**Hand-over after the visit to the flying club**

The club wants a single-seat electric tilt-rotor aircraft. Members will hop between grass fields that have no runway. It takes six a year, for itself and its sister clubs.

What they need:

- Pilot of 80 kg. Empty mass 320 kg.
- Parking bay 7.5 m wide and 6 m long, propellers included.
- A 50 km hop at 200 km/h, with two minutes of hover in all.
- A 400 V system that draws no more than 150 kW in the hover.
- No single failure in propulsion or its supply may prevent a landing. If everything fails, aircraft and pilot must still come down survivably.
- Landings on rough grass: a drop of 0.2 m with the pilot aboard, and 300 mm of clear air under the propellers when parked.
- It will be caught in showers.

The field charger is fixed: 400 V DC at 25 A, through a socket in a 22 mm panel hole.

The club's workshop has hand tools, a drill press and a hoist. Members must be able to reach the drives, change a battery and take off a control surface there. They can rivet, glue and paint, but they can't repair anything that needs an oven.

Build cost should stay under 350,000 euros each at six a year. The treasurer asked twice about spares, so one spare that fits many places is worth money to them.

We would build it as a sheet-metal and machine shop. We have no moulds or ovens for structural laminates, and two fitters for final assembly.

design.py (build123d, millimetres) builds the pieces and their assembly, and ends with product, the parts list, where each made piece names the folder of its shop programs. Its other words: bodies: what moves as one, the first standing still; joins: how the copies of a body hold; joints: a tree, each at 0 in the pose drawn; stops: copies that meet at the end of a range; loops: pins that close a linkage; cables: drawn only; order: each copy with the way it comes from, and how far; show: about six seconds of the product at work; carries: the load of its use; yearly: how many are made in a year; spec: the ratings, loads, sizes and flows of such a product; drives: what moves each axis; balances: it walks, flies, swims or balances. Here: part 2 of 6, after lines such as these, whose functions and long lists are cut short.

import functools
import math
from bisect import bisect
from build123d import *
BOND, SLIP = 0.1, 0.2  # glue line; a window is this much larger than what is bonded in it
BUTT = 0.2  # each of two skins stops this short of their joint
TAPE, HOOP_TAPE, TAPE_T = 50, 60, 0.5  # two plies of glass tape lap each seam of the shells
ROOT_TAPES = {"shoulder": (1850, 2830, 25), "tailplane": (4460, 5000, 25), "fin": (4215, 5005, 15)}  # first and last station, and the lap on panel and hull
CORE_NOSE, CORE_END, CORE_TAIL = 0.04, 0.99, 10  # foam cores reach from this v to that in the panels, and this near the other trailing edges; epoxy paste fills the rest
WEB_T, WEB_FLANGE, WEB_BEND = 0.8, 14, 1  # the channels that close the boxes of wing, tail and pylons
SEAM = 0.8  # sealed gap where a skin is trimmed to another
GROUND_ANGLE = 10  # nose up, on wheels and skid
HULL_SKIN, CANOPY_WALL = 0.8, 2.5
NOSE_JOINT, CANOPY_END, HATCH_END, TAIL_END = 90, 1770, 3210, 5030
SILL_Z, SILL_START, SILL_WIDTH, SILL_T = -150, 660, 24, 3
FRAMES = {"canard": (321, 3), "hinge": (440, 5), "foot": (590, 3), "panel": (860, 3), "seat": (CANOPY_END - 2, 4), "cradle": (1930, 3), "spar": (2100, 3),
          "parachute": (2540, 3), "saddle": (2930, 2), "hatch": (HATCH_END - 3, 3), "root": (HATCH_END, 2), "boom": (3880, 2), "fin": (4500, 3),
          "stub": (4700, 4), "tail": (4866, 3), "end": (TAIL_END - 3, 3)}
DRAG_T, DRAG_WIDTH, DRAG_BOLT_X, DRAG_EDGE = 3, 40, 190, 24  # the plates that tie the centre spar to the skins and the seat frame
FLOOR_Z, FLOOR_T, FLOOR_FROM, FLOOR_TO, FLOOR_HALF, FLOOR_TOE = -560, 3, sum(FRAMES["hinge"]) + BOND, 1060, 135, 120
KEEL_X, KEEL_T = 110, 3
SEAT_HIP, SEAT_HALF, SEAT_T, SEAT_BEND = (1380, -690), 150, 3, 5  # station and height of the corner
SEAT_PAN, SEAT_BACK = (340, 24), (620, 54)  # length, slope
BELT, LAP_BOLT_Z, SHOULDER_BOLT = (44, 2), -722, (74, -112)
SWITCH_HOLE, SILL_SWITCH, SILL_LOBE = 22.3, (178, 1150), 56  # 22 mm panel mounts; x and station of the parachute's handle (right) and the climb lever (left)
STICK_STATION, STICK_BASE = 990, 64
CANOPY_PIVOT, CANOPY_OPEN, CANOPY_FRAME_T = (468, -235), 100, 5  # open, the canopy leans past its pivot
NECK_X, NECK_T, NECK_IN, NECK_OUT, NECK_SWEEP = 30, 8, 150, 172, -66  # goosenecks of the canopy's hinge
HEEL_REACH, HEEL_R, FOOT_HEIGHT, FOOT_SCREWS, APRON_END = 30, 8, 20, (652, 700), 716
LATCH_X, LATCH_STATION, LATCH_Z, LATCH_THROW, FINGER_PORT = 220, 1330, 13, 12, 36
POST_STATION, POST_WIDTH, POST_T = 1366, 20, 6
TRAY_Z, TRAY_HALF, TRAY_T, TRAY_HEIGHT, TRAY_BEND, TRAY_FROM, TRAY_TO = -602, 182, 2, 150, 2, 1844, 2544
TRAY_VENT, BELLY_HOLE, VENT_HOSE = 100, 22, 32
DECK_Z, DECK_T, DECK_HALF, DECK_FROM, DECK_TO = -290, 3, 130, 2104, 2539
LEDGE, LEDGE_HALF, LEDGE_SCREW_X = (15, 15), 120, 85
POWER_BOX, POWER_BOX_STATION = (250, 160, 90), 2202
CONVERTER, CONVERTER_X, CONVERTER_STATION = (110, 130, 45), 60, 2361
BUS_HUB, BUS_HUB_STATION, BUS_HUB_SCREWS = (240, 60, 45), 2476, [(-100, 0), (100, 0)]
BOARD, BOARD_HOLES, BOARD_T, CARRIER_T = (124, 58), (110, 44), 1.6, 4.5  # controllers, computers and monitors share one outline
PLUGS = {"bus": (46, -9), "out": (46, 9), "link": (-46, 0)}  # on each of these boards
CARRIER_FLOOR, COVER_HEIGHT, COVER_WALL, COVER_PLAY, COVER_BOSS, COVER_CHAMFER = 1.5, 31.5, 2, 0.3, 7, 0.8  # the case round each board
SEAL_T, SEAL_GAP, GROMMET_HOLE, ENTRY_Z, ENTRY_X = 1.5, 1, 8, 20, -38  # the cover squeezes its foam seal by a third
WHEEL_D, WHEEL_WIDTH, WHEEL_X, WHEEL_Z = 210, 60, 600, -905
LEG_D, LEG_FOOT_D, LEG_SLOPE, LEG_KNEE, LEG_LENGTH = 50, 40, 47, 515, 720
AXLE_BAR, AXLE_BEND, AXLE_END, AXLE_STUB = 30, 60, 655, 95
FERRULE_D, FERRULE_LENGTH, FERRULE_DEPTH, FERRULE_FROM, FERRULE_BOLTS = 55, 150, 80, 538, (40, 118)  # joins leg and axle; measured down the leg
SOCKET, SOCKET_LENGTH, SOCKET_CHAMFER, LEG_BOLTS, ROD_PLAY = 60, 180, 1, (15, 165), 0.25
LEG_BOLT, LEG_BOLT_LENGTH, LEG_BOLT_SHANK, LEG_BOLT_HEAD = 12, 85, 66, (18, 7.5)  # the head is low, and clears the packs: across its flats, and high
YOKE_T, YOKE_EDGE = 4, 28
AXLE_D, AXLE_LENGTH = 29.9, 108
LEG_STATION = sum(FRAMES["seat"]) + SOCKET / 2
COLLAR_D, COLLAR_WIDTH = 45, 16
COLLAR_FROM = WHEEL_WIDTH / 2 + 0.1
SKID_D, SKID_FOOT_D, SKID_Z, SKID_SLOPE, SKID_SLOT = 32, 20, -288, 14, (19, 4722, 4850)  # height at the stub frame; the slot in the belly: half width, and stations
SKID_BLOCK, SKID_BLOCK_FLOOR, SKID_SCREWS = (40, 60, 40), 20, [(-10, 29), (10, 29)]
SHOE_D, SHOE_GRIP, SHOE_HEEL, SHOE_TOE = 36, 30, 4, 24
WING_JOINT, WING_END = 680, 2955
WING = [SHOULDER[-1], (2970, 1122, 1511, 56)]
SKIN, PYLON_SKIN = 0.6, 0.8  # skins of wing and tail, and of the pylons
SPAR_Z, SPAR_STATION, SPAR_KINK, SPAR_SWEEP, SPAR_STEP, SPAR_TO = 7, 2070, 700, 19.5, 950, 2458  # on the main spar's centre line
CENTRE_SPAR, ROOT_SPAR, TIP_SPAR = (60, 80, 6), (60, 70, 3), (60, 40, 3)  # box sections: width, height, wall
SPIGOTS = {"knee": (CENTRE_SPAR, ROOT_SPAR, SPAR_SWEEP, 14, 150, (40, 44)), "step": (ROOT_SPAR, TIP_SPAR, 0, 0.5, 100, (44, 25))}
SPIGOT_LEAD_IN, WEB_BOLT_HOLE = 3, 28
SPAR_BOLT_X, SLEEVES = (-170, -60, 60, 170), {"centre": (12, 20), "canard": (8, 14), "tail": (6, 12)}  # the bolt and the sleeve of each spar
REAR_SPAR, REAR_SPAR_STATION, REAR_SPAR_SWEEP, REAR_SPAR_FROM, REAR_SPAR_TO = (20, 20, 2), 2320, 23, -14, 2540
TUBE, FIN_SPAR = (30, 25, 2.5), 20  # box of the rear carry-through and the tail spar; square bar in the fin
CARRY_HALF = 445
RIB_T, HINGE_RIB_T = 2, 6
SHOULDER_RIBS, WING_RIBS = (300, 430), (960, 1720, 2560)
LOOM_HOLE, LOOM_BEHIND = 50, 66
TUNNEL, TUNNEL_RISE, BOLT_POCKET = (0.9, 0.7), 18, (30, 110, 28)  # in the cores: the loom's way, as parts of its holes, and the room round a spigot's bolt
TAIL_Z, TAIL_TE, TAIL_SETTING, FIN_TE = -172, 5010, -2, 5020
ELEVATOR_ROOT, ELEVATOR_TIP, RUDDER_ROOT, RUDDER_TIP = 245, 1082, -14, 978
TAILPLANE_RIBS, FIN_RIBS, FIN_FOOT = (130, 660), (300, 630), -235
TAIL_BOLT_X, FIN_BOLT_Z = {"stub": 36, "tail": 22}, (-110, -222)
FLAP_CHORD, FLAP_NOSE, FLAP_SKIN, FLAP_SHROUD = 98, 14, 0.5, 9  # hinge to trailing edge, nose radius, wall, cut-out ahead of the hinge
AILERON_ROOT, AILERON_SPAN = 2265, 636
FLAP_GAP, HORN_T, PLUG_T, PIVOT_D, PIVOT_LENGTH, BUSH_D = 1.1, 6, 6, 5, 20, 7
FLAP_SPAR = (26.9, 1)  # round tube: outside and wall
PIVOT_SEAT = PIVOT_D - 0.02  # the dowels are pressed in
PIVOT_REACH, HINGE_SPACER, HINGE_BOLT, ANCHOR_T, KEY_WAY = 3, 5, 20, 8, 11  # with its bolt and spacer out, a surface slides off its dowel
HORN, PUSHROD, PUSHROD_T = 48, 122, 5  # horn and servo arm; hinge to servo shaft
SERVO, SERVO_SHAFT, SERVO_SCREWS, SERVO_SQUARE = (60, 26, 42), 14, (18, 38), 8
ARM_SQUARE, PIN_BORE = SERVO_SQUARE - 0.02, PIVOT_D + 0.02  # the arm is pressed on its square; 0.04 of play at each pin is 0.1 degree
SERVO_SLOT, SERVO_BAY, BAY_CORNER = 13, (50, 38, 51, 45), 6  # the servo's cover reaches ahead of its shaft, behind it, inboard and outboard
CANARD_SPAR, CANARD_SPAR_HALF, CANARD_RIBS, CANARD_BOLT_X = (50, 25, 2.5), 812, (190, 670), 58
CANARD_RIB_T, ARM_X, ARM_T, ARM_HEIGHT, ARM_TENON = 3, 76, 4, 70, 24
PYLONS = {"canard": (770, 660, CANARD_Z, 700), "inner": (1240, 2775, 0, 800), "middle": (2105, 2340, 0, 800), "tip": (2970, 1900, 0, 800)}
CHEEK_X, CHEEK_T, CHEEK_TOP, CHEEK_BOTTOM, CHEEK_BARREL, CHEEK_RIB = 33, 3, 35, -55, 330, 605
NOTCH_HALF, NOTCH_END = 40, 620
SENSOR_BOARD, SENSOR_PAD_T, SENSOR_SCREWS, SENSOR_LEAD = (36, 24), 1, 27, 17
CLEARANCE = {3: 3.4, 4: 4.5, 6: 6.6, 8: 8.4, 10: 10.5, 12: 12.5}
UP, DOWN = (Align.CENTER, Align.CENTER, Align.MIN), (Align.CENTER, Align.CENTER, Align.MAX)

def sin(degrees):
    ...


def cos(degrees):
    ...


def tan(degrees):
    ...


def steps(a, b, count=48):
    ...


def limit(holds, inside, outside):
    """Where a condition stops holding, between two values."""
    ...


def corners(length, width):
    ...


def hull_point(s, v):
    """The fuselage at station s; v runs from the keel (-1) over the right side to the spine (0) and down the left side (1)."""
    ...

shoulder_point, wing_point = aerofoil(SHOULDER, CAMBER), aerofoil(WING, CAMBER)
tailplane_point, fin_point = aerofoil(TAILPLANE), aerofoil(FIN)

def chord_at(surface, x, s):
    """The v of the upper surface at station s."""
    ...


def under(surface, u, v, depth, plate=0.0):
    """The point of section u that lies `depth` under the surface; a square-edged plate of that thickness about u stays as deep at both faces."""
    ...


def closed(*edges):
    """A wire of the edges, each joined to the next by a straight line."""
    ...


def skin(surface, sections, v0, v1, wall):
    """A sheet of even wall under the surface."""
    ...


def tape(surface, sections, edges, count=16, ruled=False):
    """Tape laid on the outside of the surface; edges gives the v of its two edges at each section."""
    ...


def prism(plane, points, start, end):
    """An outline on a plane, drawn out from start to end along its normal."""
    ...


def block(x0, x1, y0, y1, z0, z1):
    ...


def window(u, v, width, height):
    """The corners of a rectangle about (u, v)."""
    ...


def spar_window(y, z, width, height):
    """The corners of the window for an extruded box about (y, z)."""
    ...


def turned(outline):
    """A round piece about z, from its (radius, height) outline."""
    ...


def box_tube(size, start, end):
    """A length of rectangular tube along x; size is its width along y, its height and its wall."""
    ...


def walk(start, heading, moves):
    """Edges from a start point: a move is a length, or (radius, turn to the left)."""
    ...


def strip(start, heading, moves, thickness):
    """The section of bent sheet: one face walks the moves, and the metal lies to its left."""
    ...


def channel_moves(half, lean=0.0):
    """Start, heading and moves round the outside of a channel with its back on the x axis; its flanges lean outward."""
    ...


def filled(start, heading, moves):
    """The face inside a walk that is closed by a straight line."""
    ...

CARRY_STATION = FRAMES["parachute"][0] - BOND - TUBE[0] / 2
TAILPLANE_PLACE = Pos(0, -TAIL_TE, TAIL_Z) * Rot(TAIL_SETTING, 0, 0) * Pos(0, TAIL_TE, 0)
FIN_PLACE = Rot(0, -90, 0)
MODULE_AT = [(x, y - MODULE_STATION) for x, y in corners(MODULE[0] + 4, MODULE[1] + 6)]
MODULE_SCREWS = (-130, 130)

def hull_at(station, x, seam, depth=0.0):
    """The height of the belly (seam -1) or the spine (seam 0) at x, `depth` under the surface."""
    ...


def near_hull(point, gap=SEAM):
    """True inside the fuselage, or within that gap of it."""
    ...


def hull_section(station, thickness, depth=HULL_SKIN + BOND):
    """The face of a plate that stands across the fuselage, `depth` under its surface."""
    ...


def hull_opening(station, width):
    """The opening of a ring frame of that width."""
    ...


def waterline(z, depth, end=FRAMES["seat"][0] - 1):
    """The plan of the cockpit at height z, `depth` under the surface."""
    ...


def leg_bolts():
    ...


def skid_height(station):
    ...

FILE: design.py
def make_end_frame():
    with BuildPart() as frame:
        extrude(hull_section(*FRAMES["end"]), FRAMES["end"][1], dir=(0, 0, 1))
    return frame.part


# ================================================================ cockpit and canopy
def make_sill():
    """A longeron from the nose, through the seat frame, to the spar frame; its lobes carry a hand's control and the canopy's latch post."""
    end, post = FRAMES["spar"][0] - BOND, POST_STATION + POST_T / 2
    with BuildSketch() as cockpit:
        add(waterline(SILL_Z, SILL_WIDTH, end))
        with Locations((SILL_SWITCH[0] - SILL_LOBE / 2, -SILL_SWITCH[1])):
            SlotOverall(200, SILL_LOBE, align=(Align.MIN, Align.CENTER), mode=Mode.SUBTRACT)
        with Locations((LATCH_X - POST_WIDTH, -post)):
            RectangleRounded(100, POST_T + 20, 8, align=(Align.MIN, Align.CENTER), mode=Mode.SUBTRACT)
    with BuildPart() as sill:
        with BuildSketch():
            add(waterline(SILL_Z, HULL_SKIN + BOND, end))
            add(cockpit.sketch, mode=Mode.SUBTRACT)
            Polygon(*window(200, -SILL_START - 1000, 400, 2000), align=None, mode=Mode.INTERSECT)
            with Locations((SILL_SWITCH[0], -SILL_SWITCH[1])):
                Circle(SWITCH_HOLE / 2, mode=Mode.SUBTRACT)
            with Locations((LATCH_X, -post)):
                Rectangle(POST_WIDTH + SLIP, POST_T + SLIP, mode=Mode.SUBTRACT)
        extrude(amount=SILL_T, dir=(0, 0, 1))
    return sill.part


def make_latch_post():
    """About the sill's top face. It is pushed up through the sill, and its shoulders take the canopy's lift."""
    eye, shoulder = CANOPY_FRAME_T + LATCH_Z, -SILL_T - BOND
    with BuildPart() as post:
        with BuildSketch():
            Polygon(*window(0, (eye + shoulder) / 2, POST_WIDTH, eye - shoulder), align=None)
            Polygon(*window(0, shoulder - 5, POST_WIDTH + 12, 10), align=None)
            with Locations((0, eye)):
                Circle(POST_WIDTH / 2)
                Circle(4.5, mode=Mode.SUBTRACT)
        extrude(amount=POST_T)
    return post.part


def seat_moves():
    tangent = (SEAT_BEND + SEAT_T) * tan((SEAT_PAN[1] + SEAT_BACK[1]) / 2)
    return [SEAT_PAN[0] - tangent, (SEAT_BEND + SEAT_T, SEAT_PAN[1] + SEAT_BACK[1]), SEAT_BACK[0] - tangent]


SEAT_KNEE = (SEAT_HIP[0] - SEAT_PAN[0] * cos(SEAT_PAN[1]), SEAT_HIP[1] + SEAT_PAN[0] * sin(SEAT_PAN[1]))
SEAT_TOP = (SEAT_HIP[0] + SEAT_BACK[0] * cos(SEAT_BACK[1]), SEAT_HIP[1] + SEAT_BACK[0] * sin(SEAT_BACK[1]))
SIDE_VIEW = Plane((0, 0, 0), x_dir=(0, -1, 0), z_dir=(-1, 0, 0))  # station to the right, height up


def make_seat():
    with BuildPart() as seat:
        extrude(Pos(0, 0, -SEAT_HALF) * strip(SEAT_KNEE, -SEAT_PAN[1], seat_moves(), SEAT_T), 2 * SEAT_HALF, dir=(0, 0, 1))
    return seat.part


def belly(station, x):
    """The height of the inside of the belly, a glue line above the skin."""
    return hull_at(station, x, -1, HULL_SKIN + BOND)


def make_keel_beam():
    front, back = sum(FRAMES["panel"]) + BOND, FRAMES["seat"][0] - BOND
    with BuildPart() as beam:
        with BuildSketch():
            with BuildLine():
                bottom = Spline([(s, belly(s, KEEL_X + KEEL_T)) for s in steps(front, back, 10)])
                top = [(s, z - BOND) for s, z in ((back, SEAT_TOP[1]), SEAT_TOP, SEAT_HIP, SEAT_KNEE, (SEAT_KNEE[0], FLOOR_Z), (front, FLOOR_Z))]
                Polyline(bottom @ 1, *top, bottom @ 0)
            make_face()
            for station, z, d in ((950, -625, 80), (1060, -638, 90), (1170, -664, 90), (1275, -692, 56), (1510, -665, 110), (1670, -640, 140), (1675, -470, 130)):
                with Locations((station, z)):
                    Circle(d / 2, mode=Mode.SUBTRACT)
            with Locations((SEAT_HIP[0], LAP_BOLT_Z)):
                Circle(CLEARANCE[8] / 2, mode=Mode.SUBTRACT)
        extrude(amount=KEEL_T, dir=(0, 0, 1))
    return beam.part


def make_floor():
    """It reaches the hinge frame, and keeps the pilot's feet off the canard's cables."""
    half = [(FLOOR_TOE, -FLOOR_FROM), (FLOOR_HALF, -FRAMES["foot"][0]), (FLOOR_HALF, -FLOOR_TO)]
    with BuildPart() as floor:
        with BuildSketch() as outline:
            Polygon(*half[::-1], *[(-x, y) for x, y in half], align=None)
            fillet(outline.vertices(), 8)
            with Locations((0, -STICK_STATION)):
                Circle(10, mode=Mode.SUBTRACT)
                with Locations(*corners(STICK_BASE - 14, STICK_BASE - 14)):
                    Circle(CLEARANCE[4] / 2, mode=Mode.SUBTRACT)
        extrude(amount=FLOOR_T)
    return floor.part


PORT_AT = (LATCH_STATION, SILL_Z + CANOPY_FRAME_T + LATCH_Z + 18)  # a finger works the latches from outside here


def make_canopy():
    with BuildPart() as canopy:
        add(skin(hull_point, steps(FRAMES["hinge"][0], FRAMES["seat"][0] - 1), -0.46, 0.46, CANOPY_WALL))
        add(block(-400, 400, 0, -TAIL_END, -900, SILL_Z + SEAM), mode=Mode.SUBTRACT)
        with Locations(SIDE_VIEW * Pos(*PORT_AT)):
            Cylinder(FINGER_PORT / 2, 800, mode=Mode.SUBTRACT)
    return canopy.part


FOOT_HOLES = [(k * (NECK_X + 0.1 + NECK_T / 2), -s) for k in (1, -1) for s in FOOT_SCREWS]


def make_canopy_frame():
    """A horseshoe that lies on the sills, with an apron for the hinge in front and pads for the latches beside the pilot's hands."""
    with BuildSketch() as opening:
        add(waterline(SILL_Z, SILL_WIDTH + 4))
        Polygon(*window(0, -APRON_END - 1000, 800, 2000), align=None, mode=Mode.INTERSECT)
        with Locations(*[(k * (LATCH_X + 35), -LATCH_STATION) for k in (1, -1)]):
            RectangleRounded(100, 64, 8, mode=Mode.SUBTRACT)
        with Locations(*[(k * (LATCH_X - 8), -POST_STATION - POST_T) for k in (1, -1)]):
            RectangleRounded(POST_WIDTH + 20, POST_T + 12, 3)  # room for the latch posts
    with BuildPart() as frame:
        with BuildSketch():
            add(waterline(SILL_Z + CANOPY_FRAME_T, CANOPY_WALL + BOND))
            add(opening.sketch, mode=Mode.SUBTRACT)
            with Locations(*FOOT_HOLES):
                Circle(2, mode=Mode.SUBTRACT)
            with Locations(*[(k * LATCH_X, -LATCH_STATION + along) for k in (1, -1) for along in (-18, 18)]):
                Circle(CLEARANCE[3] / 2, mode=Mode.SUBTRACT)
        extrude(amount=CANOPY_FRAME_T, dir=(0, 0, 1))
    return frame.part


HOOP_STATION = FRAMES["seat"][0] - CANOPY_FRAME_T - 4


def make_canopy_hoop():
    with BuildPart() as hoop:
        with BuildSketch():
            add(hull_section(HOOP_STATION, CANOPY_FRAME_T, CANOPY_WALL + BOND))
            add(hull_opening(HOOP_STATION, SILL_WIDTH), mode=Mode.SUBTRACT)
            Polygon(*window(0, SILL_Z + CANOPY_FRAME_T + BOND - 400, 800, 800), align=None, mode=Mode.SUBTRACT)
        extrude(amount=CANOPY_FRAME_T, dir=(0, 0, 1))
    return hoop.part


NECK_RISE = SILL_Z - CANOPY_PIVOT[1]


def gooseneck_face():
    """An arm of the canopy's hinge, about its pivot, aft along x. Its foot is screwed under the canopy, and its heel meets the frame when the canopy is open."""
    width, toe = NECK_OUT - NECK_IN, FOOT_SCREWS[1] + 10 - CANOPY_PIVOT[0]
    heel = 90 + math.degrees(math.asin((CANOPY_PIVOT[0] - sum(FRAMES["hinge"]) - HEEL_R) / HEEL_REACH)) - CANOPY_OPEN
    with BuildSketch() as outline:
        SlotArc(CenterArc((0, 0), NECK_IN + width / 2, NECK_SWEEP, 42 - NECK_SWEEP, mode=Mode.PRIVATE), width)
        Polygon(*window(NECK_IN, NECK_RISE + 50, 200, 100), align=None, mode=Mode.SUBTRACT)
        Polygon(*window((NECK_IN - 10 + toe) / 2, NECK_RISE - FOOT_HEIGHT / 2, toe - NECK_IN + 10, FOOT_HEIGHT), align=None)
        for reach, angle, r in ((NECK_IN + width / 2, NECK_SWEEP, width / 2), (HEEL_REACH, heel, HEEL_R)):
            SlotCenterPoint((reach / 2 * cos(angle), reach / 2 * sin(angle)), (0, 0), 2 * r)
        Circle(14)
        Circle(4.05, mode=Mode.SUBTRACT)
    return outline.face()


def make_gooseneck():
    with BuildPart() as arm:
        extrude(gooseneck_face(), NECK_T, dir=(0, 0, 1))
        with Locations(*[Pos(s - CANOPY_PIVOT[0], NECK_RISE, NECK_T / 2) * Rot(90, 0, 0) for s in FOOT_SCREWS]):
            Cylinder(CLEARANCE[4] / 2, FOOT_HEIGHT, align=UP, mode=Mode.SUBTRACT)
    return arm.part


PIVOT_BLOCK = (2 * NECK_X, 40, 25)


def make_pivot_block():
    """About the canopy's pivot; its front face is screwed to the hinge frame."""
    ahead = CANOPY_PIVOT[0] - sum(FRAMES["hinge"])
    with BuildPart() as piece:
        with Locations((0, ahead - PIVOT_BLOCK[1] / 2)):
            Box(*PIVOT_BLOCK)
        for side in (Plane.YZ.offset(NECK_X), Plane.ZY.offset(NECK_X)):
            with Locations(side):
                Cylinder(3, 18, align=DOWN, mode=Mode.SUBTRACT)
        with Locations(Plane.ZX.offset(ahead)):
            with GridLocations(0, NECK_X, 1, 2):
                Cylinder(3, 16, align=DOWN, mode=Mode.SUBTRACT)
    return piece.part


# ================================================================ battery bay
LEDGES = (sum(FRAMES["spar"]) + BOND + LEDGE[0] / 2, FRAMES["parachute"][0] - BOND - LEDGE[0] / 2)
LEDGE_SCREWS = [(k * LEDGE_SCREW_X, -s) for s in LEDGES for k in (1, -1)]


def tray_moves():
    side, bend = TRAY_HEIGHT - TRAY_BEND - TRAY_T, (TRAY_BEND + TRAY_T, 90)
    return [side, bend, 2 * (TRAY_HALF - bend[0]), bend, side]


def make_battery_tray():
    with BuildPart() as tray:
        extrude(Plane.XZ.offset(TRAY_FROM) * strip((-TRAY_HALF, TRAY_HEIGHT), -90, tray_moves(), TRAY_T), TRAY_TO - TRAY_FROM, dir=(0, -1, 0))
        with Locations(*[(x, y + along) for x, y in MODULE_AT for along in MODULE_SCREWS]):
            Cylinder(CLEARANCE[8] / 2, 10, mode=Mode.SUBTRACT)
        with Locations(*MODULE_AT):
            Cylinder(TRAY_VENT / 2, 10, mode=Mode.SUBTRACT)
    return tray.part


def deck_screws():
    box = [(x, y - POWER_BOX_STATION) for x, y in corners(POWER_BOX[0] - 30, POWER_BOX[1] - 30)]
    return box + [(k * CONVERTER_X, along - CONVERTER_STATION) for k in (1, -1) for along in (-55, 55)] + [(x, y - BUS_HUB_STATION) for x, y in BUS_HUB_SCREWS]


def make_ledge():
    with BuildPart() as ledge:
        Box(2 * LEDGE_HALF, *LEDGE)
        with GridLocations(2 * LEDGE_SCREW_X, 0, 2, 1):
            Cylinder(2, LEDGE[1], mode=Mode.SUBTRACT)
    return ledge.part


def make_deck():
    """Unplugged and tilted about its rear edge, it lifts out through the hatch with the power box, the converters and the hub; the battery's packs follow one by one."""
    with BuildPart() as deck:
        with BuildSketch():
            with Locations((0, -(DECK_FROM + DECK_TO) / 2)):
                RectangleRounded(2 * DECK_HALF, DECK_TO - DECK_FROM, 10)
            with Locations(*deck_screws(), *LEDGE_SCREWS):
                Circle(CLEARANCE[4] / 2, mode=Mode.SUBTRACT)
            with Locations((0, -POWER_BOX_STATION)):
                RectangleRounded(POWER_BOX[0] - 70, POWER_BOX[1] - 50, 20, mode=Mode.SUBTRACT)
        extrude(amount=DECK_T)
    return deck.part


def make_board(size=BOARD, holes=corners(*BOARD_HOLES)):
    with BuildPart() as board:
        with BuildSketch():
            RectangleRounded(*size, 4)
            with Locations(*holes):
                Circle(1.6, mode=Mode.SUBTRACT)
        extrude(amount=BOARD_T)
    return board.part


SENSOR_HOLES = [(-SENSOR_SCREWS / 2, 0), (SENSOR_SCREWS / 2, 0)]


def make_sensor_pad():
    """Keeps the angle sensor's board off the metal."""
    with BuildPart() as pad:
        with BuildSketch():
            RectangleRounded(*SENSOR_BOARD, 4)
            with Locations(*SENSOR_HOLES):
                Circle(CLEARANCE[3] / 2, mode=Mode.SUBTRACT)
        extrude(amount=SENSOR_PAD_T)
    return pad.part


COVER_INSIDE = [size + 2 * COVER_PLAY for size in BOARD]
COVER_OUTSIDE = [size + 2 * COVER_WALL for size in COVER_INSIDE]
COVER_RIM, COVER_CORNER = CARRIER_FLOOR + SEAL_GAP, 4 + COVER_PLAY
# A rebate takes the board; two crossed pockets leave a boss in each corner.
COVER_POCKETS = [(COVER_INSIDE, CARRIER_T + BOARD_T), ((BOARD_HOLES[0] - COVER_BOSS, COVER_INSIDE[1]), COVER_HEIGHT - COVER_WALL),
                 ((COVER_INSIDE[0], BOARD_HOLES[1] - COVER_BOSS), COVER_HEIGHT - COVER_WALL)]
# Where the leads enter a cover, z pointing out: over the plugs, or, in a pylon, in the front wall and in whichever side wall is the upper one.
ENTRIES = {"board": [Plane((*at, COVER_HEIGHT)) for at in PLUGS.values()],
           "controller": [*[Plane((COVER_OUTSIDE[0] / 2, PLUGS[name][1], ENTRY_Z), z_dir=(1, 0, 0)) for name in ("bus", "out")],
                          *[Plane((ENTRY_X, k * COVER_OUTSIDE[1] / 2, ENTRY_Z), z_dir=(0, k, 0)) for k in (1, -1)]]}


def make_board_carrier():
    """A closed tray that lifts a board off its wall; the cover's seal lies on its ledge."""
    with BuildPart() as carrier:
        with BuildSketch():
            RectangleRounded(*COVER_OUTSIDE, COVER_CORNER + COVER_WALL)
        extrude(amount=CARRIER_FLOOR)
        with BuildSketch():
            RectangleRounded(*BOARD, 4)
            RectangleRounded(BOARD[0] - 8, BOARD[1] - 8, 2, mode=Mode.SUBTRACT)
            with Locations(*corners(*BOARD_HOLES)):
                RectangleRounded(11, 11, 3)
        extrude(amount=CARRIER_T)
        with Locations(*corners(*BOARD_HOLES)):
            Cylinder(CLEARANCE[3] / 2, CARRIER_T, align=UP, mode=Mode.SUBTRACT)
    return carrier.part


def make_cover(name):
    """Clear, so that the board's lamp shows. The bosses in its corners clamp the board on the carrier, and set the seal's squeeze."""
    with BuildPart() as cover:
        with BuildSketch(Plane.XY.offset(COVER_RIM)):
            RectangleRounded(*COVER_OUTSIDE, COVER_CORNER + COVER_WALL)
        extrude(amount=COVER_HEIGHT - COVER_RIM)
        chamfer(cover.edges().group_by(Axis.Z)[-1], COVER_CHAMFER)
        for size, depth in COVER_POCKETS:
            with BuildSketch():
                RectangleRounded(*size, COVER_CORNER)
            extrude(amount=depth, mode=Mode.SUBTRACT)
        with Locations(*corners(*BOARD_HOLES)):
            Cylinder(CLEARANCE[3] / 2, COVER_HEIGHT, align=UP, mode=Mode.SUBTRACT)
        with Locations(*ENTRIES[name]):
            Cylinder(GROMMET_HOLE / 2, COVER_WALL, align=DOWN, mode=Mode.SUBTRACT)
    return cover.part


# ================================================================ landing gear
AIRFRAME_HEIGHT = WHEEL_D / 2 + LEG_STATION * sin(GROUND_ANGLE) - WHEEL_Z * cos(GROUND_ANGLE)


def axle_moves():
    tangent = AXLE_BEND * tan(LEG_SLOPE / 2)
    return [AXLE_END - LEG_KNEE - tangent, (AXLE_BEND, LEG_SLOPE), AXLE_STUB - tangent]


STUB_HOLE = Vector(AXLE_END - LEG_KNEE, 0) + Vector(cos(LEG_SLOPE), sin(LEG_SLOPE)) * (LEG_LENGTH - FERRULE_FROM - FERRULE_BOLTS[1])
AXLE_HOLES = [Vector(AXLE_END - WHEEL_X + k * (COLLAR_FROM + COLLAR_WIDTH / 2), 0) for k in (1, -1)]  # a bolt goes through each collar and the axle


def bent_rod(diameter, moves):
    """A rod that starts along x and bends in the xy plane."""
    with BuildPart() as rod:
        with BuildSketch(Plane.YZ):
            Circle(diameter / 2)
        sweep(path=Wire(walk((0, 0), 0, moves)))
    return rod.part

def make_axle():
    """Spring steel, from its ground end to the stub that stands in the ferrule."""
    with BuildPart() as axle:
        add(bent_rod(AXLE_BAR, axle_moves()))
        with BuildSketch(Plane.YZ):
            Circle(AXLE_BAR)
            Circle(AXLE_D / 2, mode=Mode.SUBTRACT)
        extrude(amount=AXLE_LENGTH, mode=Mode.SUBTRACT)
        with Locations(STUB_HOLE, *AXLE_HOLES):
            Cylinder(CLEARANCE[6] / 2, 2 * AXLE_BAR, mode=Mode.SUBTRACT)
    return axle.part


def make_leg():
    """Along x from its top; it tapers between socket and ferrule. Its bolts cross it on the neutral axis."""
    top, foot, end = LEG_D / 2, LEG_FOOT_D / 2, FERRULE_FROM + FERRULE_DEPTH - BOND
    with BuildPart() as leg:
        with BuildSketch():
            Polygon((0, 0), (end, 0), (end, foot), (FERRULE_FROM, foot), (SOCKET_LENGTH, top), (0, top), align=None)
        revolve(axis=Axis.X)
        for places, bolt in ((LEG_BOLTS, LEG_BOLT), ([FERRULE_FROM + FERRULE_BOLTS[0]], 6)):
            with Locations(*[(along, 0) for along in places]):
                Cylinder(CLEARANCE[bolt] / 2, LEG_D, mode=Mode.SUBTRACT)
    return leg.part


def make_leg_ferrule():
    """Along x from its upper mouth; the leg and the axle are bonded and bolted in it."""
    leg, axle = (LEG_FOOT_D + ROD_PLAY) / 2, (AXLE_BAR + ROD_PLAY) / 2
    with BuildPart() as ferrule:
        with BuildSketch():
            Polygon((0, leg), (FERRULE_DEPTH, leg), (FERRULE_DEPTH + (leg - axle) / tan(59), axle), (FERRULE_LENGTH, axle), (FERRULE_LENGTH, FERRULE_D / 2), (0, FERRULE_D / 2), align=None)
        revolve(axis=Axis.X)
        with Locations(*[(along, 0) for along in FERRULE_BOLTS]):
            Cylinder(CLEARANCE[6] / 2, FERRULE_D, mode=Mode.SUBTRACT)
    return ferrule.part


def make_leg_socket():
    """Bonded and bolted to the seat frame. Its mouth is chamfered, so that no edge bears on the leg."""
    with BuildPart() as socket:
        with BuildSketch(Plane.YZ):
            Rectangle(SOCKET, SOCKET)
            Circle((LEG_D + ROD_PLAY) / 2, mode=Mode.SUBTRACT)
        extrude(amount=SOCKET_LENGTH)
        chamfer(socket.edges().filter_by(GeomType.CIRCLE).sort_by(Axis.X)[-1], SOCKET_CHAMFER)
        with Locations(*[(along, 0) for along in LEG_BOLTS]):
            Cylinder(CLEARANCE[LEG_BOLT] / 2, SOCKET, mode=Mode.SUBTRACT)
    return socket.part


def make_yoke():
    """Ties the two sockets together from behind, so that their bolts stand in double shear."""
    (top_x, top), (low_x, low) = leg_bolts()[:2]
    half = [(top_x + 10, top + YOKE_EDGE), (low_x + YOKE_EDGE + 4, low + 4), (low_x + 4, low - YOKE_EDGE - 4)]
    with BuildPart() as yoke:
        with BuildSketch() as outline:
            Polygon(*[(-x, z) for x, z in half], *half[::-1], align=None)
            fillet(outline.vertices(), 15)
            with Locations(*leg_bolts()):
                Circle(CLEARANCE[LEG_BOLT] / 2, mode=Mode.SUBTRACT)
        extrude(amount=YOKE_T, dir=(0, 0, 1))
    return yoke.part


SHOE_ANGLE = SKID_SLOPE + GROUND_ANGLE  # its cone lies along the ground
# down the skid from the fin frame to the rod's end
SKID_LENGTH = (AIRFRAME_HEIGHT - FRAMES["fin"][0] * sin(GROUND_ANGLE) + skid_height(FRAMES["fin"][0]) * cos(GROUND_ANGLE) - SHOE_D / 2 * cos(SHOE_ANGLE)) / sin(SHOE_ANGLE) - SHOE_HEEL
SKID_TAPS = [Plane((x, up * cos(SKID_SLOPE), -up * sin(SKID_SLOPE)), z_dir=(0, sin(SKID_SLOPE), cos(SKID_SLOPE))) for x, up in SKID_SCREWS]


def make_skid():
    """Along z from the fin frame; it tapers between the stub frame and the shoe."""
    top, foot, stub = SKID_D / 2, SKID_FOOT_D / 2, (sum(FRAMES["stub"]) - FRAMES["fin"][0]) / cos(SKID_SLOPE)
    return turned([(0, -SKID_BLOCK[2]), (top, -SKID_BLOCK[2]), (top, stub), (foot, SKID_LENGTH - SHOE_GRIP), (foot, SKID_LENGTH), (0, SKID_LENGTH)])


def make_skid_block():
    """The skid is bonded in it along z; its sloping face is screwed to a frame."""
    width, height, length = SKID_BLOCK
    low, high = -SKID_BLOCK_FLOOR, height - SKID_BLOCK_FLOOR
    with BuildPart() as piece:
        with BuildSketch(Plane.YZ):
            Polygon((low, -length), (high, -length), (high, -high * tan(SKID_SLOPE)), (low, -low * tan(SKID_SLOPE)), align=None)
        extrude(amount=width / 2, both=True)
        Cylinder((SKID_D + ROD_PLAY) / 2, 2 * length, mode=Mode.SUBTRACT)
        with Locations(*SKID_TAPS):
            Cylinder(4, 20, align=DOWN, mode=Mode.SUBTRACT)
    return piece.part


def shoe_outline():
    """From the toe, about the skid's end."""
    r, bore = SHOE_D / 2, (SKID_FOOT_D + ROD_PLAY) / 2
    return [(0, SHOE_TOE), (r - (SHOE_TOE - SHOE_HEEL) * tan(SHOE_ANGLE), SHOE_TOE), (r, SHOE_HEEL), (r, -SHOE_GRIP), (bore, -SHOE_GRIP), (bore, 0), (0, 0)]


def make_skid_shoe():
    return turned(shoe_outline())


# ================================================================ control surfaces
def flap_moves(depth=0.0, short=0.0):
    """Start, heading and moves round a control surface's teardrop, `depth` under its outside and cut `short` of its trailing edge."""
    edge = FLAP_SKIN + BUTT / 2
    reach = math.hypot(FLAP_CHORD, edge)
    lean = math.degrees(math.asin(FLAP_NOSE / reach) - math.atan(edge / FLAP_CHORD))
    flank = math.sqrt(reach**2 - FLAP_NOSE**2) - short
    start = Vector(-FLAP_CHORD, -edge) + Vector(cos(lean), -sin(lean)) * short + Vector(sin(lean), cos(lean)) * depth
    return start, -lean, [flank, (FLAP_NOSE - depth, 180 + 2 * lean), flank]


FLAP_START, FLAP_END = FLAP_GAP + HORN_T + 0.1, FLAP_GAP + HINGE_SPACER
FLAP_SPANS = {"aileron": AILERON_SPAN, "elevator": ELEVATOR_TIP - ELEVATOR_ROOT, "rudder": RUDDER_TIP - RUDDER_ROOT}


def flap_length(name):
    return FLAP_SPANS[name] - FLAP_START - FLAP_END


def make_flap_skin(name):
    with BuildPart() as piece:
        extrude(strip(*flap_moves(), FLAP_SKIN), flap_length(name), dir=(0, 0, 1))
    return piece.part


def flap_spar_length(name):
    return flap_length(name) - 2 * (PLUG_T + BOND)


def make_flap_spar(name):
    """Bonded into the nose between the plugs, on the hinge's axis."""
    return ring(FLAP_SPAR[0] - 2 * FLAP_SPAR[1], FLAP_SPAR[0], flap_spar_length(name))


def make_flap_core(name):
    """Fills the surface behind its spar, to just short of its trailing edge."""
    with BuildPart() as piece:
        with BuildSketch():
            add(filled(*flap_moves(FLAP_SKIN + BOND, CORE_TAIL)))
            Circle(FLAP_SPAR[0] / 2 + BOND, mode=Mode.SUBTRACT)
            Polygon(*window(FLAP_NOSE / 2, 0, 2 * FLAP_NOSE, 4 * FLAP_NOSE), align=None, mode=Mode.SUBTRACT)
        extrude(amount=flap_spar_length(name), dir=(0, 0, 1))
    return piece.part


def make_flap_plug(bore):
    with BuildPart() as plug:
        with BuildSketch():
            add(filled(*flap_moves(FLAP_SKIN + 0.1, 22)))
            Circle(bore / 2, mode=Mode.SUBTRACT)
        extrude(amount=PLUG_T, dir=(0, 0, 1))
    return plug.part


def make_hinge_anchor():
    """Bonded in the spar's outer end; the hinge bolt screws into it."""
    return ring(4, FLAP_SPAR[0] - 2 * FLAP_SPAR[1] - SLIP, ANCHOR_T)


def make_horn():
    with BuildPart() as horn:
        with BuildSketch():
            add(filled(*flap_moves(0, 15)))
            SlotCenterPoint((0, -HORN / 2), (0, 0), 14)
            Circle(PIVOT_SEAT / 2, mode=Mode.SUBTRACT)
            with Locations((0, -HORN)):
                Circle(2, mode=Mode.SUBTRACT)
        extrude(amount=HORN_T, dir=(0, 0, 1))
    return horn.part


def make_servo_arm():
    with BuildPart() as arm:
        with BuildSketch():
            SlotCenterPoint((0, -HORN / 2), (0, 0), 12)
            Circle(11)
            Rectangle(ARM_SQUARE, ARM_SQUARE, mode=Mode.SUBTRACT)
            with Locations((0, -HORN)):
                Circle(2, mode=Mode.SUBTRACT)
        extrude(amount=HORN_T)
    return arm.part


def make_pushrod():
    with BuildPart() as rod:
        with BuildSketch():
            SlotCenterPoint((PUSHROD / 2, 0), (0, 0), 12)
            with Locations((0, 0), (PUSHROD, 0)):
                Circle(PIN_BORE / 2, mode=Mode.SUBTRACT)
        extrude(amount=PUSHROD_T)
    return rod.part


def aileron_plane():
    """On the aileron's hinge at its root: the hinge runs beside the trailing edge, on the wing's camber line."""
    along = (wing_point(WING_END, 1) - wing_point(WING_JOINT, 1)).normalized()
    station = -wing_point(AILERON_ROOT, 1).Y - FLAP_CHORD / along.X
    v = chord_at(wing_point, AILERON_ROOT, station)
    rise = (wing_point(AILERON_ROOT, v).Z + wing_point(AILERON_ROOT, -v).Z) / 2
    return Plane((AILERON_ROOT, -station, rise), x_dir=(-along.Y, along.X, rise / FLAP_CHORD), z_dir=along)


def flap_plane(name):
    """The right-hand or only control surface of that name, in its panel's coordinates."""
    if name == "aileron":
        return aileron_plane()
    root, trail = (ELEVATOR_ROOT, TAIL_TE) if name == "elevator" else (RUDDER_ROOT, FIN_TE)
    return Plane((root, FLAP_CHORD - trail, 0), x_dir=(0, 1, 0), z_dir=(1, 0, 0))


def flap_plan(name, forward, aft, start, end):
    """A rectangle beside a control surface's hinge, as (x, y) corners in its panel."""
    points = [flap_plane(name).from_local_coords((v, 0, u)) for v, u in ((forward, start), (aft, start), (aft, end), (forward, end))]
    return [(p.X, p.Y) for p in points]


def flap_cut_out(name):
    return flap_plan(name, FLAP_SHROUD, -2 * FLAP_CHORD, 0, FLAP_SPANS[name] + (0 if name == "aileron" else 10))


def arm_slots(name):
    """Where the servo's arm passes its cover, and the horn the lower skin."""
    return [flap_plan(name, at + reach, at - reach, -0.5, FLAP_START + 1.5) for at, reach in ((PUSHROD, 27), (0, 20))]


def servo_bay(name, gap=0.0):
    ahead, behind, inboard, outboard = (reach + gap for reach in SERVO_BAY)
    return flap_plan(name, PUSHROD + ahead, PUSHROD - behind, -inboard, outboard)


def servo_opening(name, gap=0.0):
    with BuildPart() as opening:
        with BuildSketch() as plan:
            Polygon(*servo_bay(name, gap), align=None)
            fillet(plan.vertices(), BAY_CORNER + gap)
        extrude(amount=100, both=True)
    return opening.part


def servo_slot(hinge=0.0):
    """Its rib is open under the servo's shaft, so that the servo drops out with its arm once two screws are drawn."""
    return window(hinge + PUSHROD, -50, SERVO_SLOT, 100)


def hinge_rib_holes(servo=True):
    """(x, y, diameter) about the hinge: the bush, and the servo's shaft and screws."""
    return [(0, 0, BUSH_D)] + servo * [(PUSHROD, 0, SERVO_SLOT), *((PUSHROD + along, 0, CLEARANCE[4]) for along in SERVO_SCREWS)]


# ================================================================ wing
SPAR_PLACE = Pos(SPAR_KINK, -SPAR_STATION, SPAR_Z) * Rot(0, 0, SPAR_SWEEP)
REAR_SPAR_PLACE = Pos(WING_JOINT, -REAR_SPAR_STATION, SPAR_Z) * Rot(0, 0, REAR_SPAR_SWEEP)


def spar_station(x):
    return SPAR_STATION - max(x - SPAR_KINK, 0) * tan(SPAR_SWEEP)


def rear_spar_station(x):
    return REAR_SPAR_STATION - (x - WING_JOINT) * tan(REAR_SPAR_SWEEP)


def spar_windows(x, thickness):
    """(y, z) outlines of the two spars where they pass a plate that starts at span x."""
    middle = x + thickness / 2
    main = (CENTRE_SPAR, 0) if x < SPAR_KINK else (ROOT_SPAR if x < SPAR_KINK + SPAR_STEP * cos(SPAR_SWEEP) else TIP_SPAR, SPAR_SWEEP)
    return [spar_window(-station, SPAR_Z, box[0] / cos(sweep) + thickness * tan(sweep), box[1])
            for station, (box, sweep) in ((spar_station(middle), main), (rear_spar_station(middle), (REAR_SPAR, REAR_SPAR_SWEEP)))]


def loom_hole(x):
    """(y, z, diameter) of the cable way behind the main spar; toward the tip it narrows between the spars."""
    front, back = spar_station(x) + TIP_SPAR[0] / 2 + 2, rear_spar_station(x) - REAR_SPAR[0] / 2 - 1
    return -min(spar_station(x) + LOOM_BEHIND, (front + back) / 2), SPAR_Z, min(LOOM_HOLE, 2 * round(0.3 * (back - front)))


def rib_edges(surface, x, thickness, aft, blunt=0.0):
    """The (y, z) curves of a rib that starts at span x, round its nose from station aft below to station aft above; a blunt rib starts at that v."""
    middle = x + thickness / 2
    v = chord_at(surface, middle, aft)
    runs = [steps(-v, -blunt, 24), steps(blunt, v, 24)] if blunt else [steps(-v, v, 48)]
    curves = [[under(surface, middle, w, SKIN + BOND, thickness) for w in run] for run in runs]
    return [Edge.make_spline([(p.Y, p.Z) for p in points], parameters=list(range(len(points)))) for points in curves]


def lightening(surface, x, start, end, land=11):
    """Round holes (y, z, diameter) down a rib's middle line between two stations."""
    holes = []
    while start < end - 16:
        for d in range(70, 14, -2):
            if start + d > end:
                continue
            v = chord_at(surface, x, start + d / 2)
            top, bottom = surface(x, v).Z, surface(x, -v).Z
            if d <= top - bottom - 2 * land:
                holes.append((-start - d / 2, (top + bottom) / 2, d))
                start += d
                break
        start += 12
    return holes


def rib(edges, thickness, windows, holes):
    """A flat rib from its curved edges, its windows and its round holes."""
    with BuildPart() as piece:
        with BuildSketch():
            add(Face(closed(*edges)))
            for outline in windows:
                Polygon(*outline, align=None, mode=Mode.SUBTRACT)
            for u, v, d in holes:
                with Locations((u, v)):
                    Circle(d / 2, mode=Mode.SUBTRACT)
        extrude(amount=thickness, dir=(0, 0, 1))
    return piece.part


def make_shoulder_rib(x):
    lead, trail = (-shoulder_point(x, v).Y for v in (0, 1))
    windows = [spar_windows(x, RIB_T)[0], spar_window(-CARRY_STATION, SPAR_Z, *TUBE[:2])]
    spans = ((lead + 35, SPAR_STATION - 44), (SPAR_STATION + LOOM_BEHIND + 40, CARRY_STATION - 30), (CARRY_STATION + 30, trail - 60))
    holes = [loom_hole(x), *(h for span in spans for h in lightening(shoulder_point, x, *span))]
    return rib(rib_edges(shoulder_point, x, RIB_T, trail - 25), RIB_T, windows, holes)


def wing_rib_holes(x, thickness, aft):
    main, rear = ([-y for y, _ in outline] for outline in spar_windows(x, thickness))
    loom = loom_hole(x)
    spans = ((-wing_point(x, 0).Y + 28, min(main) - 12), (loom[2] / 2 - loom[0] + 12, min(rear) - 12), (max(rear) + 12, aft - 15))
    return [loom] + [h for span in spans for h in lightening(wing_point, x, *span)]


JOINT_RIB_X = WING_JOINT - HINGE_RIB_T / 2


def make_joint_rib():
    """Shoulder and outer skins meet on this rib, at the end of the centre spar."""
    trail = WING[0][2]
    return rib(rib_edges(wing_point, JOINT_RIB_X, HINGE_RIB_T, trail - 25), HINGE_RIB_T, spar_windows(JOINT_RIB_X, HINGE_RIB_T), wing_rib_holes(JOINT_RIB_X, HINGE_RIB_T, trail - 45))


def make_wing_rib(x):
    aft = -wing_point(x, 1).Y - (135 if x > AILERON_ROOT else 25)
    return rib(rib_edges(wing_point, x, RIB_T, aft), RIB_T, spar_windows(x, RIB_T), wing_rib_holes(x, RIB_T, aft))


def make_aileron_rib(root):
    """A hinge rib, square to the aileron's hinge; the one at the root carries the servo."""
    start = -HINGE_RIB_T if root else AILERON_SPAN
    plane = aileron_plane().offset(start + HINGE_RIB_T / 2)

    def on_plane(v):
        a, b = (plane.to_local_coords(under(wing_point, x, v, SKIN + BOND)) for x in (WING_JOINT, WING_END))
        p = a + (b - a) * (a.Z / (a.Z - b.Z))
        return p.X, p.Y

    spar = [plane.to_local_coords((REAR_SPAR_PLACE * Pos(along, 0, 0)).position) for along in (0, REAR_SPAR_TO)]
    spar = spar[0] + (spar[1] - spar[0]) * (spar[0].Z / (spar[0].Z - spar[1].Z))
    pitch = math.degrees(math.asin(plane.x_dir.Z))
    with BuildPart() as piece:
        with BuildSketch():
            add(Face(closed(*(Edge.make_spline([on_plane(v) for v in steps(a, b, 16)]) for a, b in ((0.55, 0.975), (-0.975, -0.55))))))
            with Locations((PUSHROD + 50 if root else spar.X + 20, 0)):
                Rectangle(300, 200, align=(Align.MIN, Align.CENTER), mode=Mode.SUBTRACT)
            with Locations(Pos(spar.X, spar.Y) * Rot(0, 0, -pitch)):
                Polygon(*spar_window(0, 0, REAR_SPAR[0] + 0.4, REAR_SPAR[1]), align=None, mode=Mode.SUBTRACT)
            if root:
                Polygon(*servo_slot(), align=None, mode=Mode.SUBTRACT)
            for u, v, d in hinge_rib_holes(root) + root * [(PUSHROD + 48, 30, 38)]:  # the tip's cables pass over the servo
                with Locations((u, v)):
                    Circle(d / 2, mode=Mode.SUBTRACT)
        extrude(amount=HINGE_RIB_T, dir=(0, 0, 1))
    return piece.part


def spigot_bolt(name):
    """From a spigot's middle to the bolt in each arm."""
    _, _, _, gap, arm, _ = SPIGOTS[name]
    return round(gap + arm / 2)


def spigot_outline(name):
    """The plan of a spigot: one arm along -x and the other swept forward, each with a lead-in, and a glue line narrower than the gauged inside of its box."""
    inner, outer, sweep, gap, arm, _ = SPIGOTS[name]
    a, b = (box[0] / 2 - box[2] - BOND for box in (inner, outer))
    edge = [(gap, 0), (gap + arm - SPIGOT_LEAD_IN, 0), (gap + arm, SPIGOT_LEAD_IN / 3)]
    sides = [[Vector(-along, k * (a - less)) for along, less in edge[::-1]] + [Vector(along, k * (b - less)).rotate(Axis.Z, sweep) for along, less in edge] for k in (-1, 1)]
    with BuildSketch() as plan:
        Polygon(*sides[0], *sides[1][::-1], align=None)
    return plan.face()


def spigot_heights(name):
    return [box[1] - 2 * box[2] - SLIP for box in SPIGOTS[name][:2]]


def spigot_arms(name):
    """A plane on each arm's end with its z pointing in, and one on each bolt's axis."""
    _, _, sweep, gap, arm, _ = SPIGOTS[name]
    ways = [Vector(-1, 0), Vector(cos(sweep), sin(sweep))]
    return [Plane(way * (gap + arm), z_dir=-way) for way in ways], [Plane(way * spigot_bolt(name), z_dir=way.rotate(Axis.Z, 90)) for way in ways]


def make_spigot(name):
    """Bonded into two boxes of the main spar, with a bolt through each."""
    _, _, sweep, gap, arm, bores = SPIGOTS[name]
    (tall, low), (ends, bolts) = spigot_heights(name), spigot_arms(name)
    with BuildPart() as spigot:
        extrude(spigot_outline(name), tall / 2, both=True)
        with Locations(*[Rot(0, 0, sweep) * Pos(gap + arm, 0, k * (low + tall) / 2) for k in (1, -1)]):
            Box(2 * arm, 200, tall, mode=Mode.SUBTRACT)
        for end, bore in zip(ends, bores):
            with Locations(end):
                add(turned([(0, 0), (bore / 2, 0), (bore / 2, arm - 20), (0, arm - 20 + bore / 2 / tan(59))]), mode=Mode.SUBTRACT)
        with Locations(*bolts):
            Cylinder(CLEARANCE[12] / 2, 80, mode=Mode.SUBTRACT)
    return spigot.part


CENTRE_SPAR_HALF, TAIL_SPAR_HALF = SPAR_KINK - SPIGOTS["knee"][3], ELEVATOR_TIP + HINGE_RIB_T - 0.5
# each length of spar: its box, its ends, its through bolts, and its bolts in sleeves
SPARS = {"centre": (CENTRE_SPAR, -CENTRE_SPAR_HALF, CENTRE_SPAR_HALF, [k * (SPAR_KINK - spigot_bolt("knee")) for k in (1, -1)], SPAR_BOLT_X),
         "root": (ROOT_SPAR, SPIGOTS["knee"][3] + BOND, SPAR_STEP - SPIGOTS["step"][3], [spigot_bolt("knee"), SPAR_STEP - spigot_bolt("step")], ()),
         "tip": (TIP_SPAR, SPAR_STEP + SPIGOTS["step"][3] + BOND, SPAR_TO, [SPAR_STEP + spigot_bolt("step")], ()),
         "canard": (CANARD_SPAR, -CANARD_SPAR_HALF, CANARD_SPAR_HALF, [], (-CANARD_BOLT_X, CANARD_BOLT_X)),
         "tail": (TUBE, -TAIL_SPAR_HALF, TAIL_SPAR_HALF, [], (-TAIL_BOLT_X["tail"], TAIL_BOLT_X["tail"]))}


SADDLE_HALF = CHEEK_X - BOND
SADDLE_X = {"root": ARM_X - CHEEK_X, "pylon": PYLONS["canard"][0]}
UPRIGHT_BOLTS = {"centre": (12, [DRAG_BOLT_X]), "canard": (6, SADDLE_X.values())}  # the bolt, and its places on each side


def upright_holes(name):
    """(x, diameter), from top to bottom."""
    bolt, places = UPRIGHT_BOLTS.get(name, (0, ()))
    return [(k * x, CLEARANCE[bolt]) for x in places for k in (1, -1)]


def spar_holes(name):
    """(x, diameter, depth from the front face): a sleeve passes the front wall and bears on the back one, so that its bolt can't crush the box."""
    box, _, _, through, sleeved = SPARS[name]
    bolt, sleeve = SLEEVES.get(name, SLEEVES["centre"])
    return [(x, CLEARANCE[bolt], box[0]) for x in (*through, *sleeved)] + [(x, sleeve + 0.25, box[0] / 2) for x in sleeved]


def make_spar(name):
    box, start, end, _, _ = SPARS[name]
    with BuildPart() as spar:
        add(box_tube(box, start, end))
        for x, d, depth in spar_holes(name):
            with Locations(Plane.XZ.offset(-box[0] / 2) * Pos(x, 0)):
                Cylinder(d / 2, depth, align=UP, mode=Mode.SUBTRACT)
        for x, d in upright_holes(name):
            with Locations((x, 0)):
                Cylinder(d / 2, box[1], mode=Mode.SUBTRACT)
    return spar.part


def make_sleeve(name):
    """Its front end on z = 0."""
    (bolt, d), box = SLEEVES[name], SPARS[name][0]
    return turned([(CLEARANCE[bolt] / 2, 0), (d / 2, 0), (d / 2, box[2] - box[0]), (CLEARANCE[bolt] / 2, box[2] - box[0])])


def make_rear_spar():
    return box_tube(REAR_SPAR, REAR_SPAR_FROM, REAR_SPAR_TO)


def make_carry_through():
    return box_tube(TUBE, -CARRY_HALF, CARRY_HALF)


# The spars' webs stand between the ribs, which they space along the spar; their flanges are bonded to both skins and close the wing's torsion box.
RIB_FACES = [(JOINT_RIB_X, JOINT_RIB_X + HINGE_RIB_T), *[face for rib_x, (x, *_) in zip(WING_RIBS, list(PYLONS.values())[1:])
                                                         for face in ((rib_x, rib_x + RIB_T), (x - CHEEK_X - CHEEK_T, x + CHEEK_X + CHEEK_T))]]
WEB_BAYS = [(inner[1], outer[0]) for inner, outer in zip(RIB_FACES, RIB_FACES[1:])]
WEBS = {"main": len(WEB_BAYS), "rear": 4}  # the aileron's servo and ribs lie in the last two bays


@functools.cache
def web_sizes(spar, bay):
    """A web's place, its length, its half height at each end, its flanges' lean, and where it clears the spigots' bolts."""
    if spar in TAIL_BAYS:
        return tail_web_sizes(spar, bay)
    place, sweep, back = (SPAR_PLACE, SPAR_SWEEP, -ROOT_SPAR[0] / 2 - BOND - WEB_T) if spar == "main" else (REAR_SPAR_PLACE, REAR_SPAR_SWEEP, REAR_SPAR[0] / 2 + BOND)
    start, end = (round((x + gap - place.position.X + ahead * sin(sweep)) / cos(sweep), 1) for x, gap, ahead in zip(WEB_BAYS[bay], (0.3, -0.3), (back + WEB_FLANGE, back)))

    def room(along, ahead, way):
        p = (place * Pos(along, back + ahead, 0)).position
        return way * under(wing_point, p.X, way * chord_at(wing_point, p.X, -p.Y), SKIN + BOND).Z

    rise = sum(room(along, WEB_FLANGE, way) - room(along, 0, way) for along in (start, end) for way in (1, -1)) / 4
    lean = round(math.degrees(math.atan(rise / WEB_FLANGE)))
    ends = [[min(room(along, ahead, way) - ahead * tan(lean) for ahead in (0, WEB_FLANGE)) for way in (1, -1)] for along in (start, end)]
    a, b = ((place * Pos(along, back, (above - below) / 2 - SPAR_Z)).position for along, (above, below) in zip((start, end), ends))
    bolts = [along - start for along in SPARS["root"][3] + SPARS["tip"][3] if spar == "main" and start < along < end]
    return Plane(a, x_dir=b - a, z_dir=(-sin(sweep), cos(sweep), 0)).location, round(end - start, 1), [round(sum(pair) / 2, 1) for pair in ends], lean, bolts


def make_wing_web(spar, bay):
    """A tapered channel along x, its back on z = 0."""
    _, length, halves, lean, bolts = web_sizes(spar, bay)
    with BuildPart() as web:
        loft([Plane.YZ.offset(x) * strip(*channel_moves(half, lean), WEB_T) for x, half in zip((0, length), halves)], ruled=True)
        for x in bolts:
            with Locations((x, 0)):
                Cylinder(WEB_BOLT_HOLE / 2, 10, mode=Mode.SUBTRACT)
    return web.part


# the taped leading edges: surface, from span, to span, and the seam's v
WING_SEAMS = {"shoulder": (shoulder_point, 262, WING_JOINT - TAPE / 2 - BUTT, 0), "wing": (wing_point, WING_JOINT + TAPE / 2 + BUTT, 2920, 0)}


def make_joint_tape():
    """Laps the shoulder's skins and the outer wing's, all round the joint rib."""

    def surface(x, v):
        return (shoulder_point if x < WING_JOINT else wing_point)(x, v)

    with BuildPart() as piece:
        add(tape(surface, steps(WING_JOINT - TAPE / 2, WING_JOINT + TAPE / 2, 4), lambda u: (-0.99, 0.99), 64, ruled=True))
    return piece.part


# each panel's surface, the span of its sections, and its place
PANELS = {"shoulder": (shoulder_point, steps(140, WING_JOINT - BUTT), Location()), "wing": (wing_point, [WING_JOINT + BUTT, WING_END], Location()),
          "tailplane": (tailplane_point, steps(20, ELEVATOR_TIP - BUTT, 64), TAILPLANE_PLACE), "fin": (fin_point, steps(-100, RUDDER_TIP - BUTT, 72), FIN_PLACE)}
FLAP_OF = {"wing": "aileron", "tailplane": "elevator", "fin": "rudder"}


def panel_plan(name, way):
    """What a skin is trimmed to in plan: along the fuselage, and along its trailing edge."""
    surface, (start, *_, end), place = PANELS[name]

    def root(v):
        x = limit(lambda u: any(near_hull((place * Pos(under(surface, u, v, depth))).position) for depth in (0, SKIN)), start, start + 200) if name != "wing" else start - 5
        return surface(x, v)

    side = [root(way * v) for v in steps(0.07, 0.999)]
    nose = surface(max(root(way * v).X for v in (0, 0.04, 0.07)), way * 0.045)
    trail = [surface(x, way * 0.999) for x in steps(side[-1].X, end + 5)]
    side, trail = (Edge.make_spline([(p.X, p.Y) for p in points], parameters=list(range(len(points)))) for points in (side, trail))
    return Face(Wire([side, trail, *Wire.make_polygon([trail @ 1, (end + 5, 0), (nose.X, 0), (nose.X, nose.Y), side @ 0], close=False).edges()]))


@functools.cache
def make_panel_skin(name, upper):
    """The upper or lower skin of the right shoulder, wing or tailplane; the fin's upper skin is its left one."""
    surface, sections, _ = PANELS[name]
    way = 1 if upper else -1
    with BuildPart() as piece:
        add(skin(surface, sections, 0, way, SKIN))
        add(block(-200, 3000, 0, -5100, way * (BUTT - 0.05), -way * 5), mode=Mode.SUBTRACT)
        add(Solid.extrude(Pos(0, 0, -100) * panel_plan(name, way), (0, 0, 200)), mode=Mode.INTERSECT)
        if name == "wing":
            for x, station, _, _ in list(PYLONS.values())[1:]:
                add(block(x - NOTCH_HALF, x + NOTCH_HALF, -station, NOTCH_END - station, -100, 100), mode=Mode.SUBTRACT)
        if name in FLAP_OF:
            add(prism(Plane.XY, flap_cut_out(FLAP_OF[name]), -100, 100), mode=Mode.SUBTRACT)
            if not upper:
                add([prism(Plane.XY, arm_slots(FLAP_OF[name])[1], -100, 100), servo_opening(FLAP_OF[name], 2 * BUTT)], mode=Mode.SUBTRACT)
    return piece.part


@functools.cache
def make_servo_cover(name):
    """It lies flush in the lower skin of the wing or the tailplane, or in the fin's right skin"""
    surface, sections, _ = PANELS[name]
    with BuildPart() as cover:
        add(skin(surface, sections, 0, -1, SKIN))
        add(servo_opening(FLAP_OF[name]), mode=Mode.INTERSECT)
        add(prism(Plane.XY, arm_slots(FLAP_OF[name])[0], -100, 100), mode=Mode.SUBTRACT)
    return cover.part


@functools.cache
def make_root_tape(name):
    """Laps both skins of the right shoulder, the right tailplane or the fin onto the hull."""
    (surface, (start, *_), place), (front, rear, lap) = PANELS[name], ROOT_TAPES[name]

    def section(s, way):
        def on_panel(x, lift=0.0):
            lead, trail = -surface(x, 0).Y, -surface(x, 1).Y
            return surface(x, way * math.sqrt(min(max((s - lead) / (trail - lead), 0), 1))) + Vector(0, 0, way * lift)

        def inside(point, gap=0.0):
            return near_hull((place * Pos(point)).position, gap)

        def on_side(reach, lift):
            def point(turn):
                return corner + Vector(cos(turn), 0, way * sin(turn)) * reach

            return point(limit(lambda turn: not inside(point(turn), lift), 0, 180))

        corner, reaches = on_panel(limit(lambda x: inside(on_panel(x)), start, start + 200)), steps(3, lap, 4)
        (panel, hull), (panel_top, hull_top) = (([on_panel(corner.X + r, lift) for r in reaches], [on_side(r, lift) for r in reaches]) for lift in (1.5 * BOND, 1.5 * BOND + TAPE_T))
        return closed(*(Edge.make_spline(points, parameters=list(range(len(points)))) for points in (panel[::-1], hull, hull_top[::-1], panel_top)))

    with BuildPart() as piece:
        for way in (1, -1):
            add(Solid.make_loft([section(s, way) for s in steps(front, rear, 32)]))
    return piece.part


def upright(plan):
    """A cut through a panel's whole depth."""
    return prism(Plane.XY, plan, -100, 100)


def groove(place, box, start, end):
    """The bed of a box spar in a core."""
    return place * block(start, end, -box[0] / 2 - BOND, box[0] / 2 + BOND, -box[1] / 2 - BOND, box[1] / 2 + BOND)


def loom_tunnel(spans):
    """It follows the ribs' loom holes; spans are (x, how far its roof is raised)."""
    holes = [(x, *loom_hole(x), rise) for x, rise in spans]
    return Solid.make_loft([Plane.YZ.offset(x) * Wire.make_polygon(window(y + rise / 4, z + rise / 2, TUNNEL[0] * d + rise / 2, TUNNEL[1] * d + rise)) for x, y, z, d, rise in holes], True)

def core_pockets(name):
    """What is cut out of a panel's foam: slots for ribs and webs, beds for the spars, and room for bolts, cables and the servo."""
    ribs = {"shoulder": [(x, x + RIB_T) for x in SHOULDER_RIBS], "wing": RIB_FACES, "fin": [(x, x + RIB_T) for x in FIN_RIBS],
            "tailplane": [(ELEVATOR_ROOT - HINGE_RIB_T, ELEVATOR_ROOT), (TAILPLANE_RIBS[1], TAILPLANE_RIBS[1] + RIB_T)]}[name]
    pockets = [block(a - BOND, b + BOND, 0, -5100, -100, 100) for a, b in ribs]
    if name == "shoulder":
        return pockets + [groove(Pos(0, -SPAR_STATION, SPAR_Z), CENTRE_SPAR, 0, SPAR_KINK), groove(Pos(0, -CARRY_STATION, SPAR_Z), TUBE, 0, CARRY_HALF + 1),
                          groove(REAR_SPAR_PLACE, REAR_SPAR, REAR_SPAR_FROM - 1, 30),
                          groove(Pos(SPARS["centre"][3][0], -SPAR_STATION, SPAR_Z), BOLT_POCKET[1:], -BOLT_POCKET[0] / 2, BOLT_POCKET[0] / 2), loom_tunnel([(0, 0), (SPAR_KINK, 0)])]
    flap, ahead = FLAP_OF[name], FLAP_NOSE + 2
    pockets.append(upright(flap_plan(flap, PUSHROD + SERVO_BAY[0] + 2, PUSHROD - SERVO_BAY[1] - 2, -170, SERVO_BAY[3] + 2)))
    if name != "wing":
        windows = [Plane.YZ.offset(x) * Wire.make_polygon(front_spar_window(name, x)) for x, _ in front_spar_outline(name)[1:]]
        return pockets + [upright(flap_plan(flap, ahead + WEB_FLANGE + 1, -2 * FLAP_CHORD, -BOND, 1200)), prism(Plane.YZ, tail_spar_window(name), -100, 1200), Solid.make_loft(windows, True)]
    main, rear, cheek = -ROOT_SPAR[0] / 2 - BOND - WEB_T, REAR_SPAR[0] / 2 + BOND, PYLONS["middle"][0] + CHEEK_X
    return pockets + [
        *[groove(SPAR_PLACE * Pos(along, 0, 0), BOLT_POCKET[1:], -BOLT_POCKET[0] / 2, BOLT_POCKET[0] / 2) for along in SPARS["root"][3] + SPARS["tip"][3]],
        groove(Pos(0, -SPAR_STATION, SPAR_Z), CENTRE_SPAR, 0, SPAR_KINK + 30), groove(SPAR_PLACE, ROOT_SPAR, -30, SPAR_STEP + 1), groove(SPAR_PLACE, TIP_SPAR, SPAR_STEP, SPAR_TO),
        groove(REAR_SPAR_PLACE, REAR_SPAR, REAR_SPAR_FROM, REAR_SPAR_TO),
        SPAR_PLACE * block(-50, SPAR_TO, main - BOND, main + WEB_FLANGE + 1, -100, 100),
        REAR_SPAR_PLACE * block(-50, (PYLONS["middle"][0] - WING_JOINT) / cos(REAR_SPAR_SWEEP), rear - 2 * BOND, rear + WEB_FLANGE + 1, -100, 100),
        loom_tunnel([(WING_JOINT, 0), (PYLONS["middle"][0], 0), (cheek, TUNNEL_RISE), (AILERON_ROOT, TUNNEL_RISE), (WING_RIBS[2], 0), (WING_END, 0)]),
        upright(flap_plan(flap, ahead, -2 * FLAP_CHORD, -BOND, 1200)), upright(flap_plan(flap, ahead + 8, 0, -BOND, FLAP_START + 2)),
        *[upright(flap_plan(flap, reach, -2 * FLAP_CHORD, at - BOND, at + HINGE_RIB_T + BOND)) for at, reach in ((-HINGE_RIB_T, PUSHROD + 70), (AILERON_SPAN, PUSHROD + 30))]]
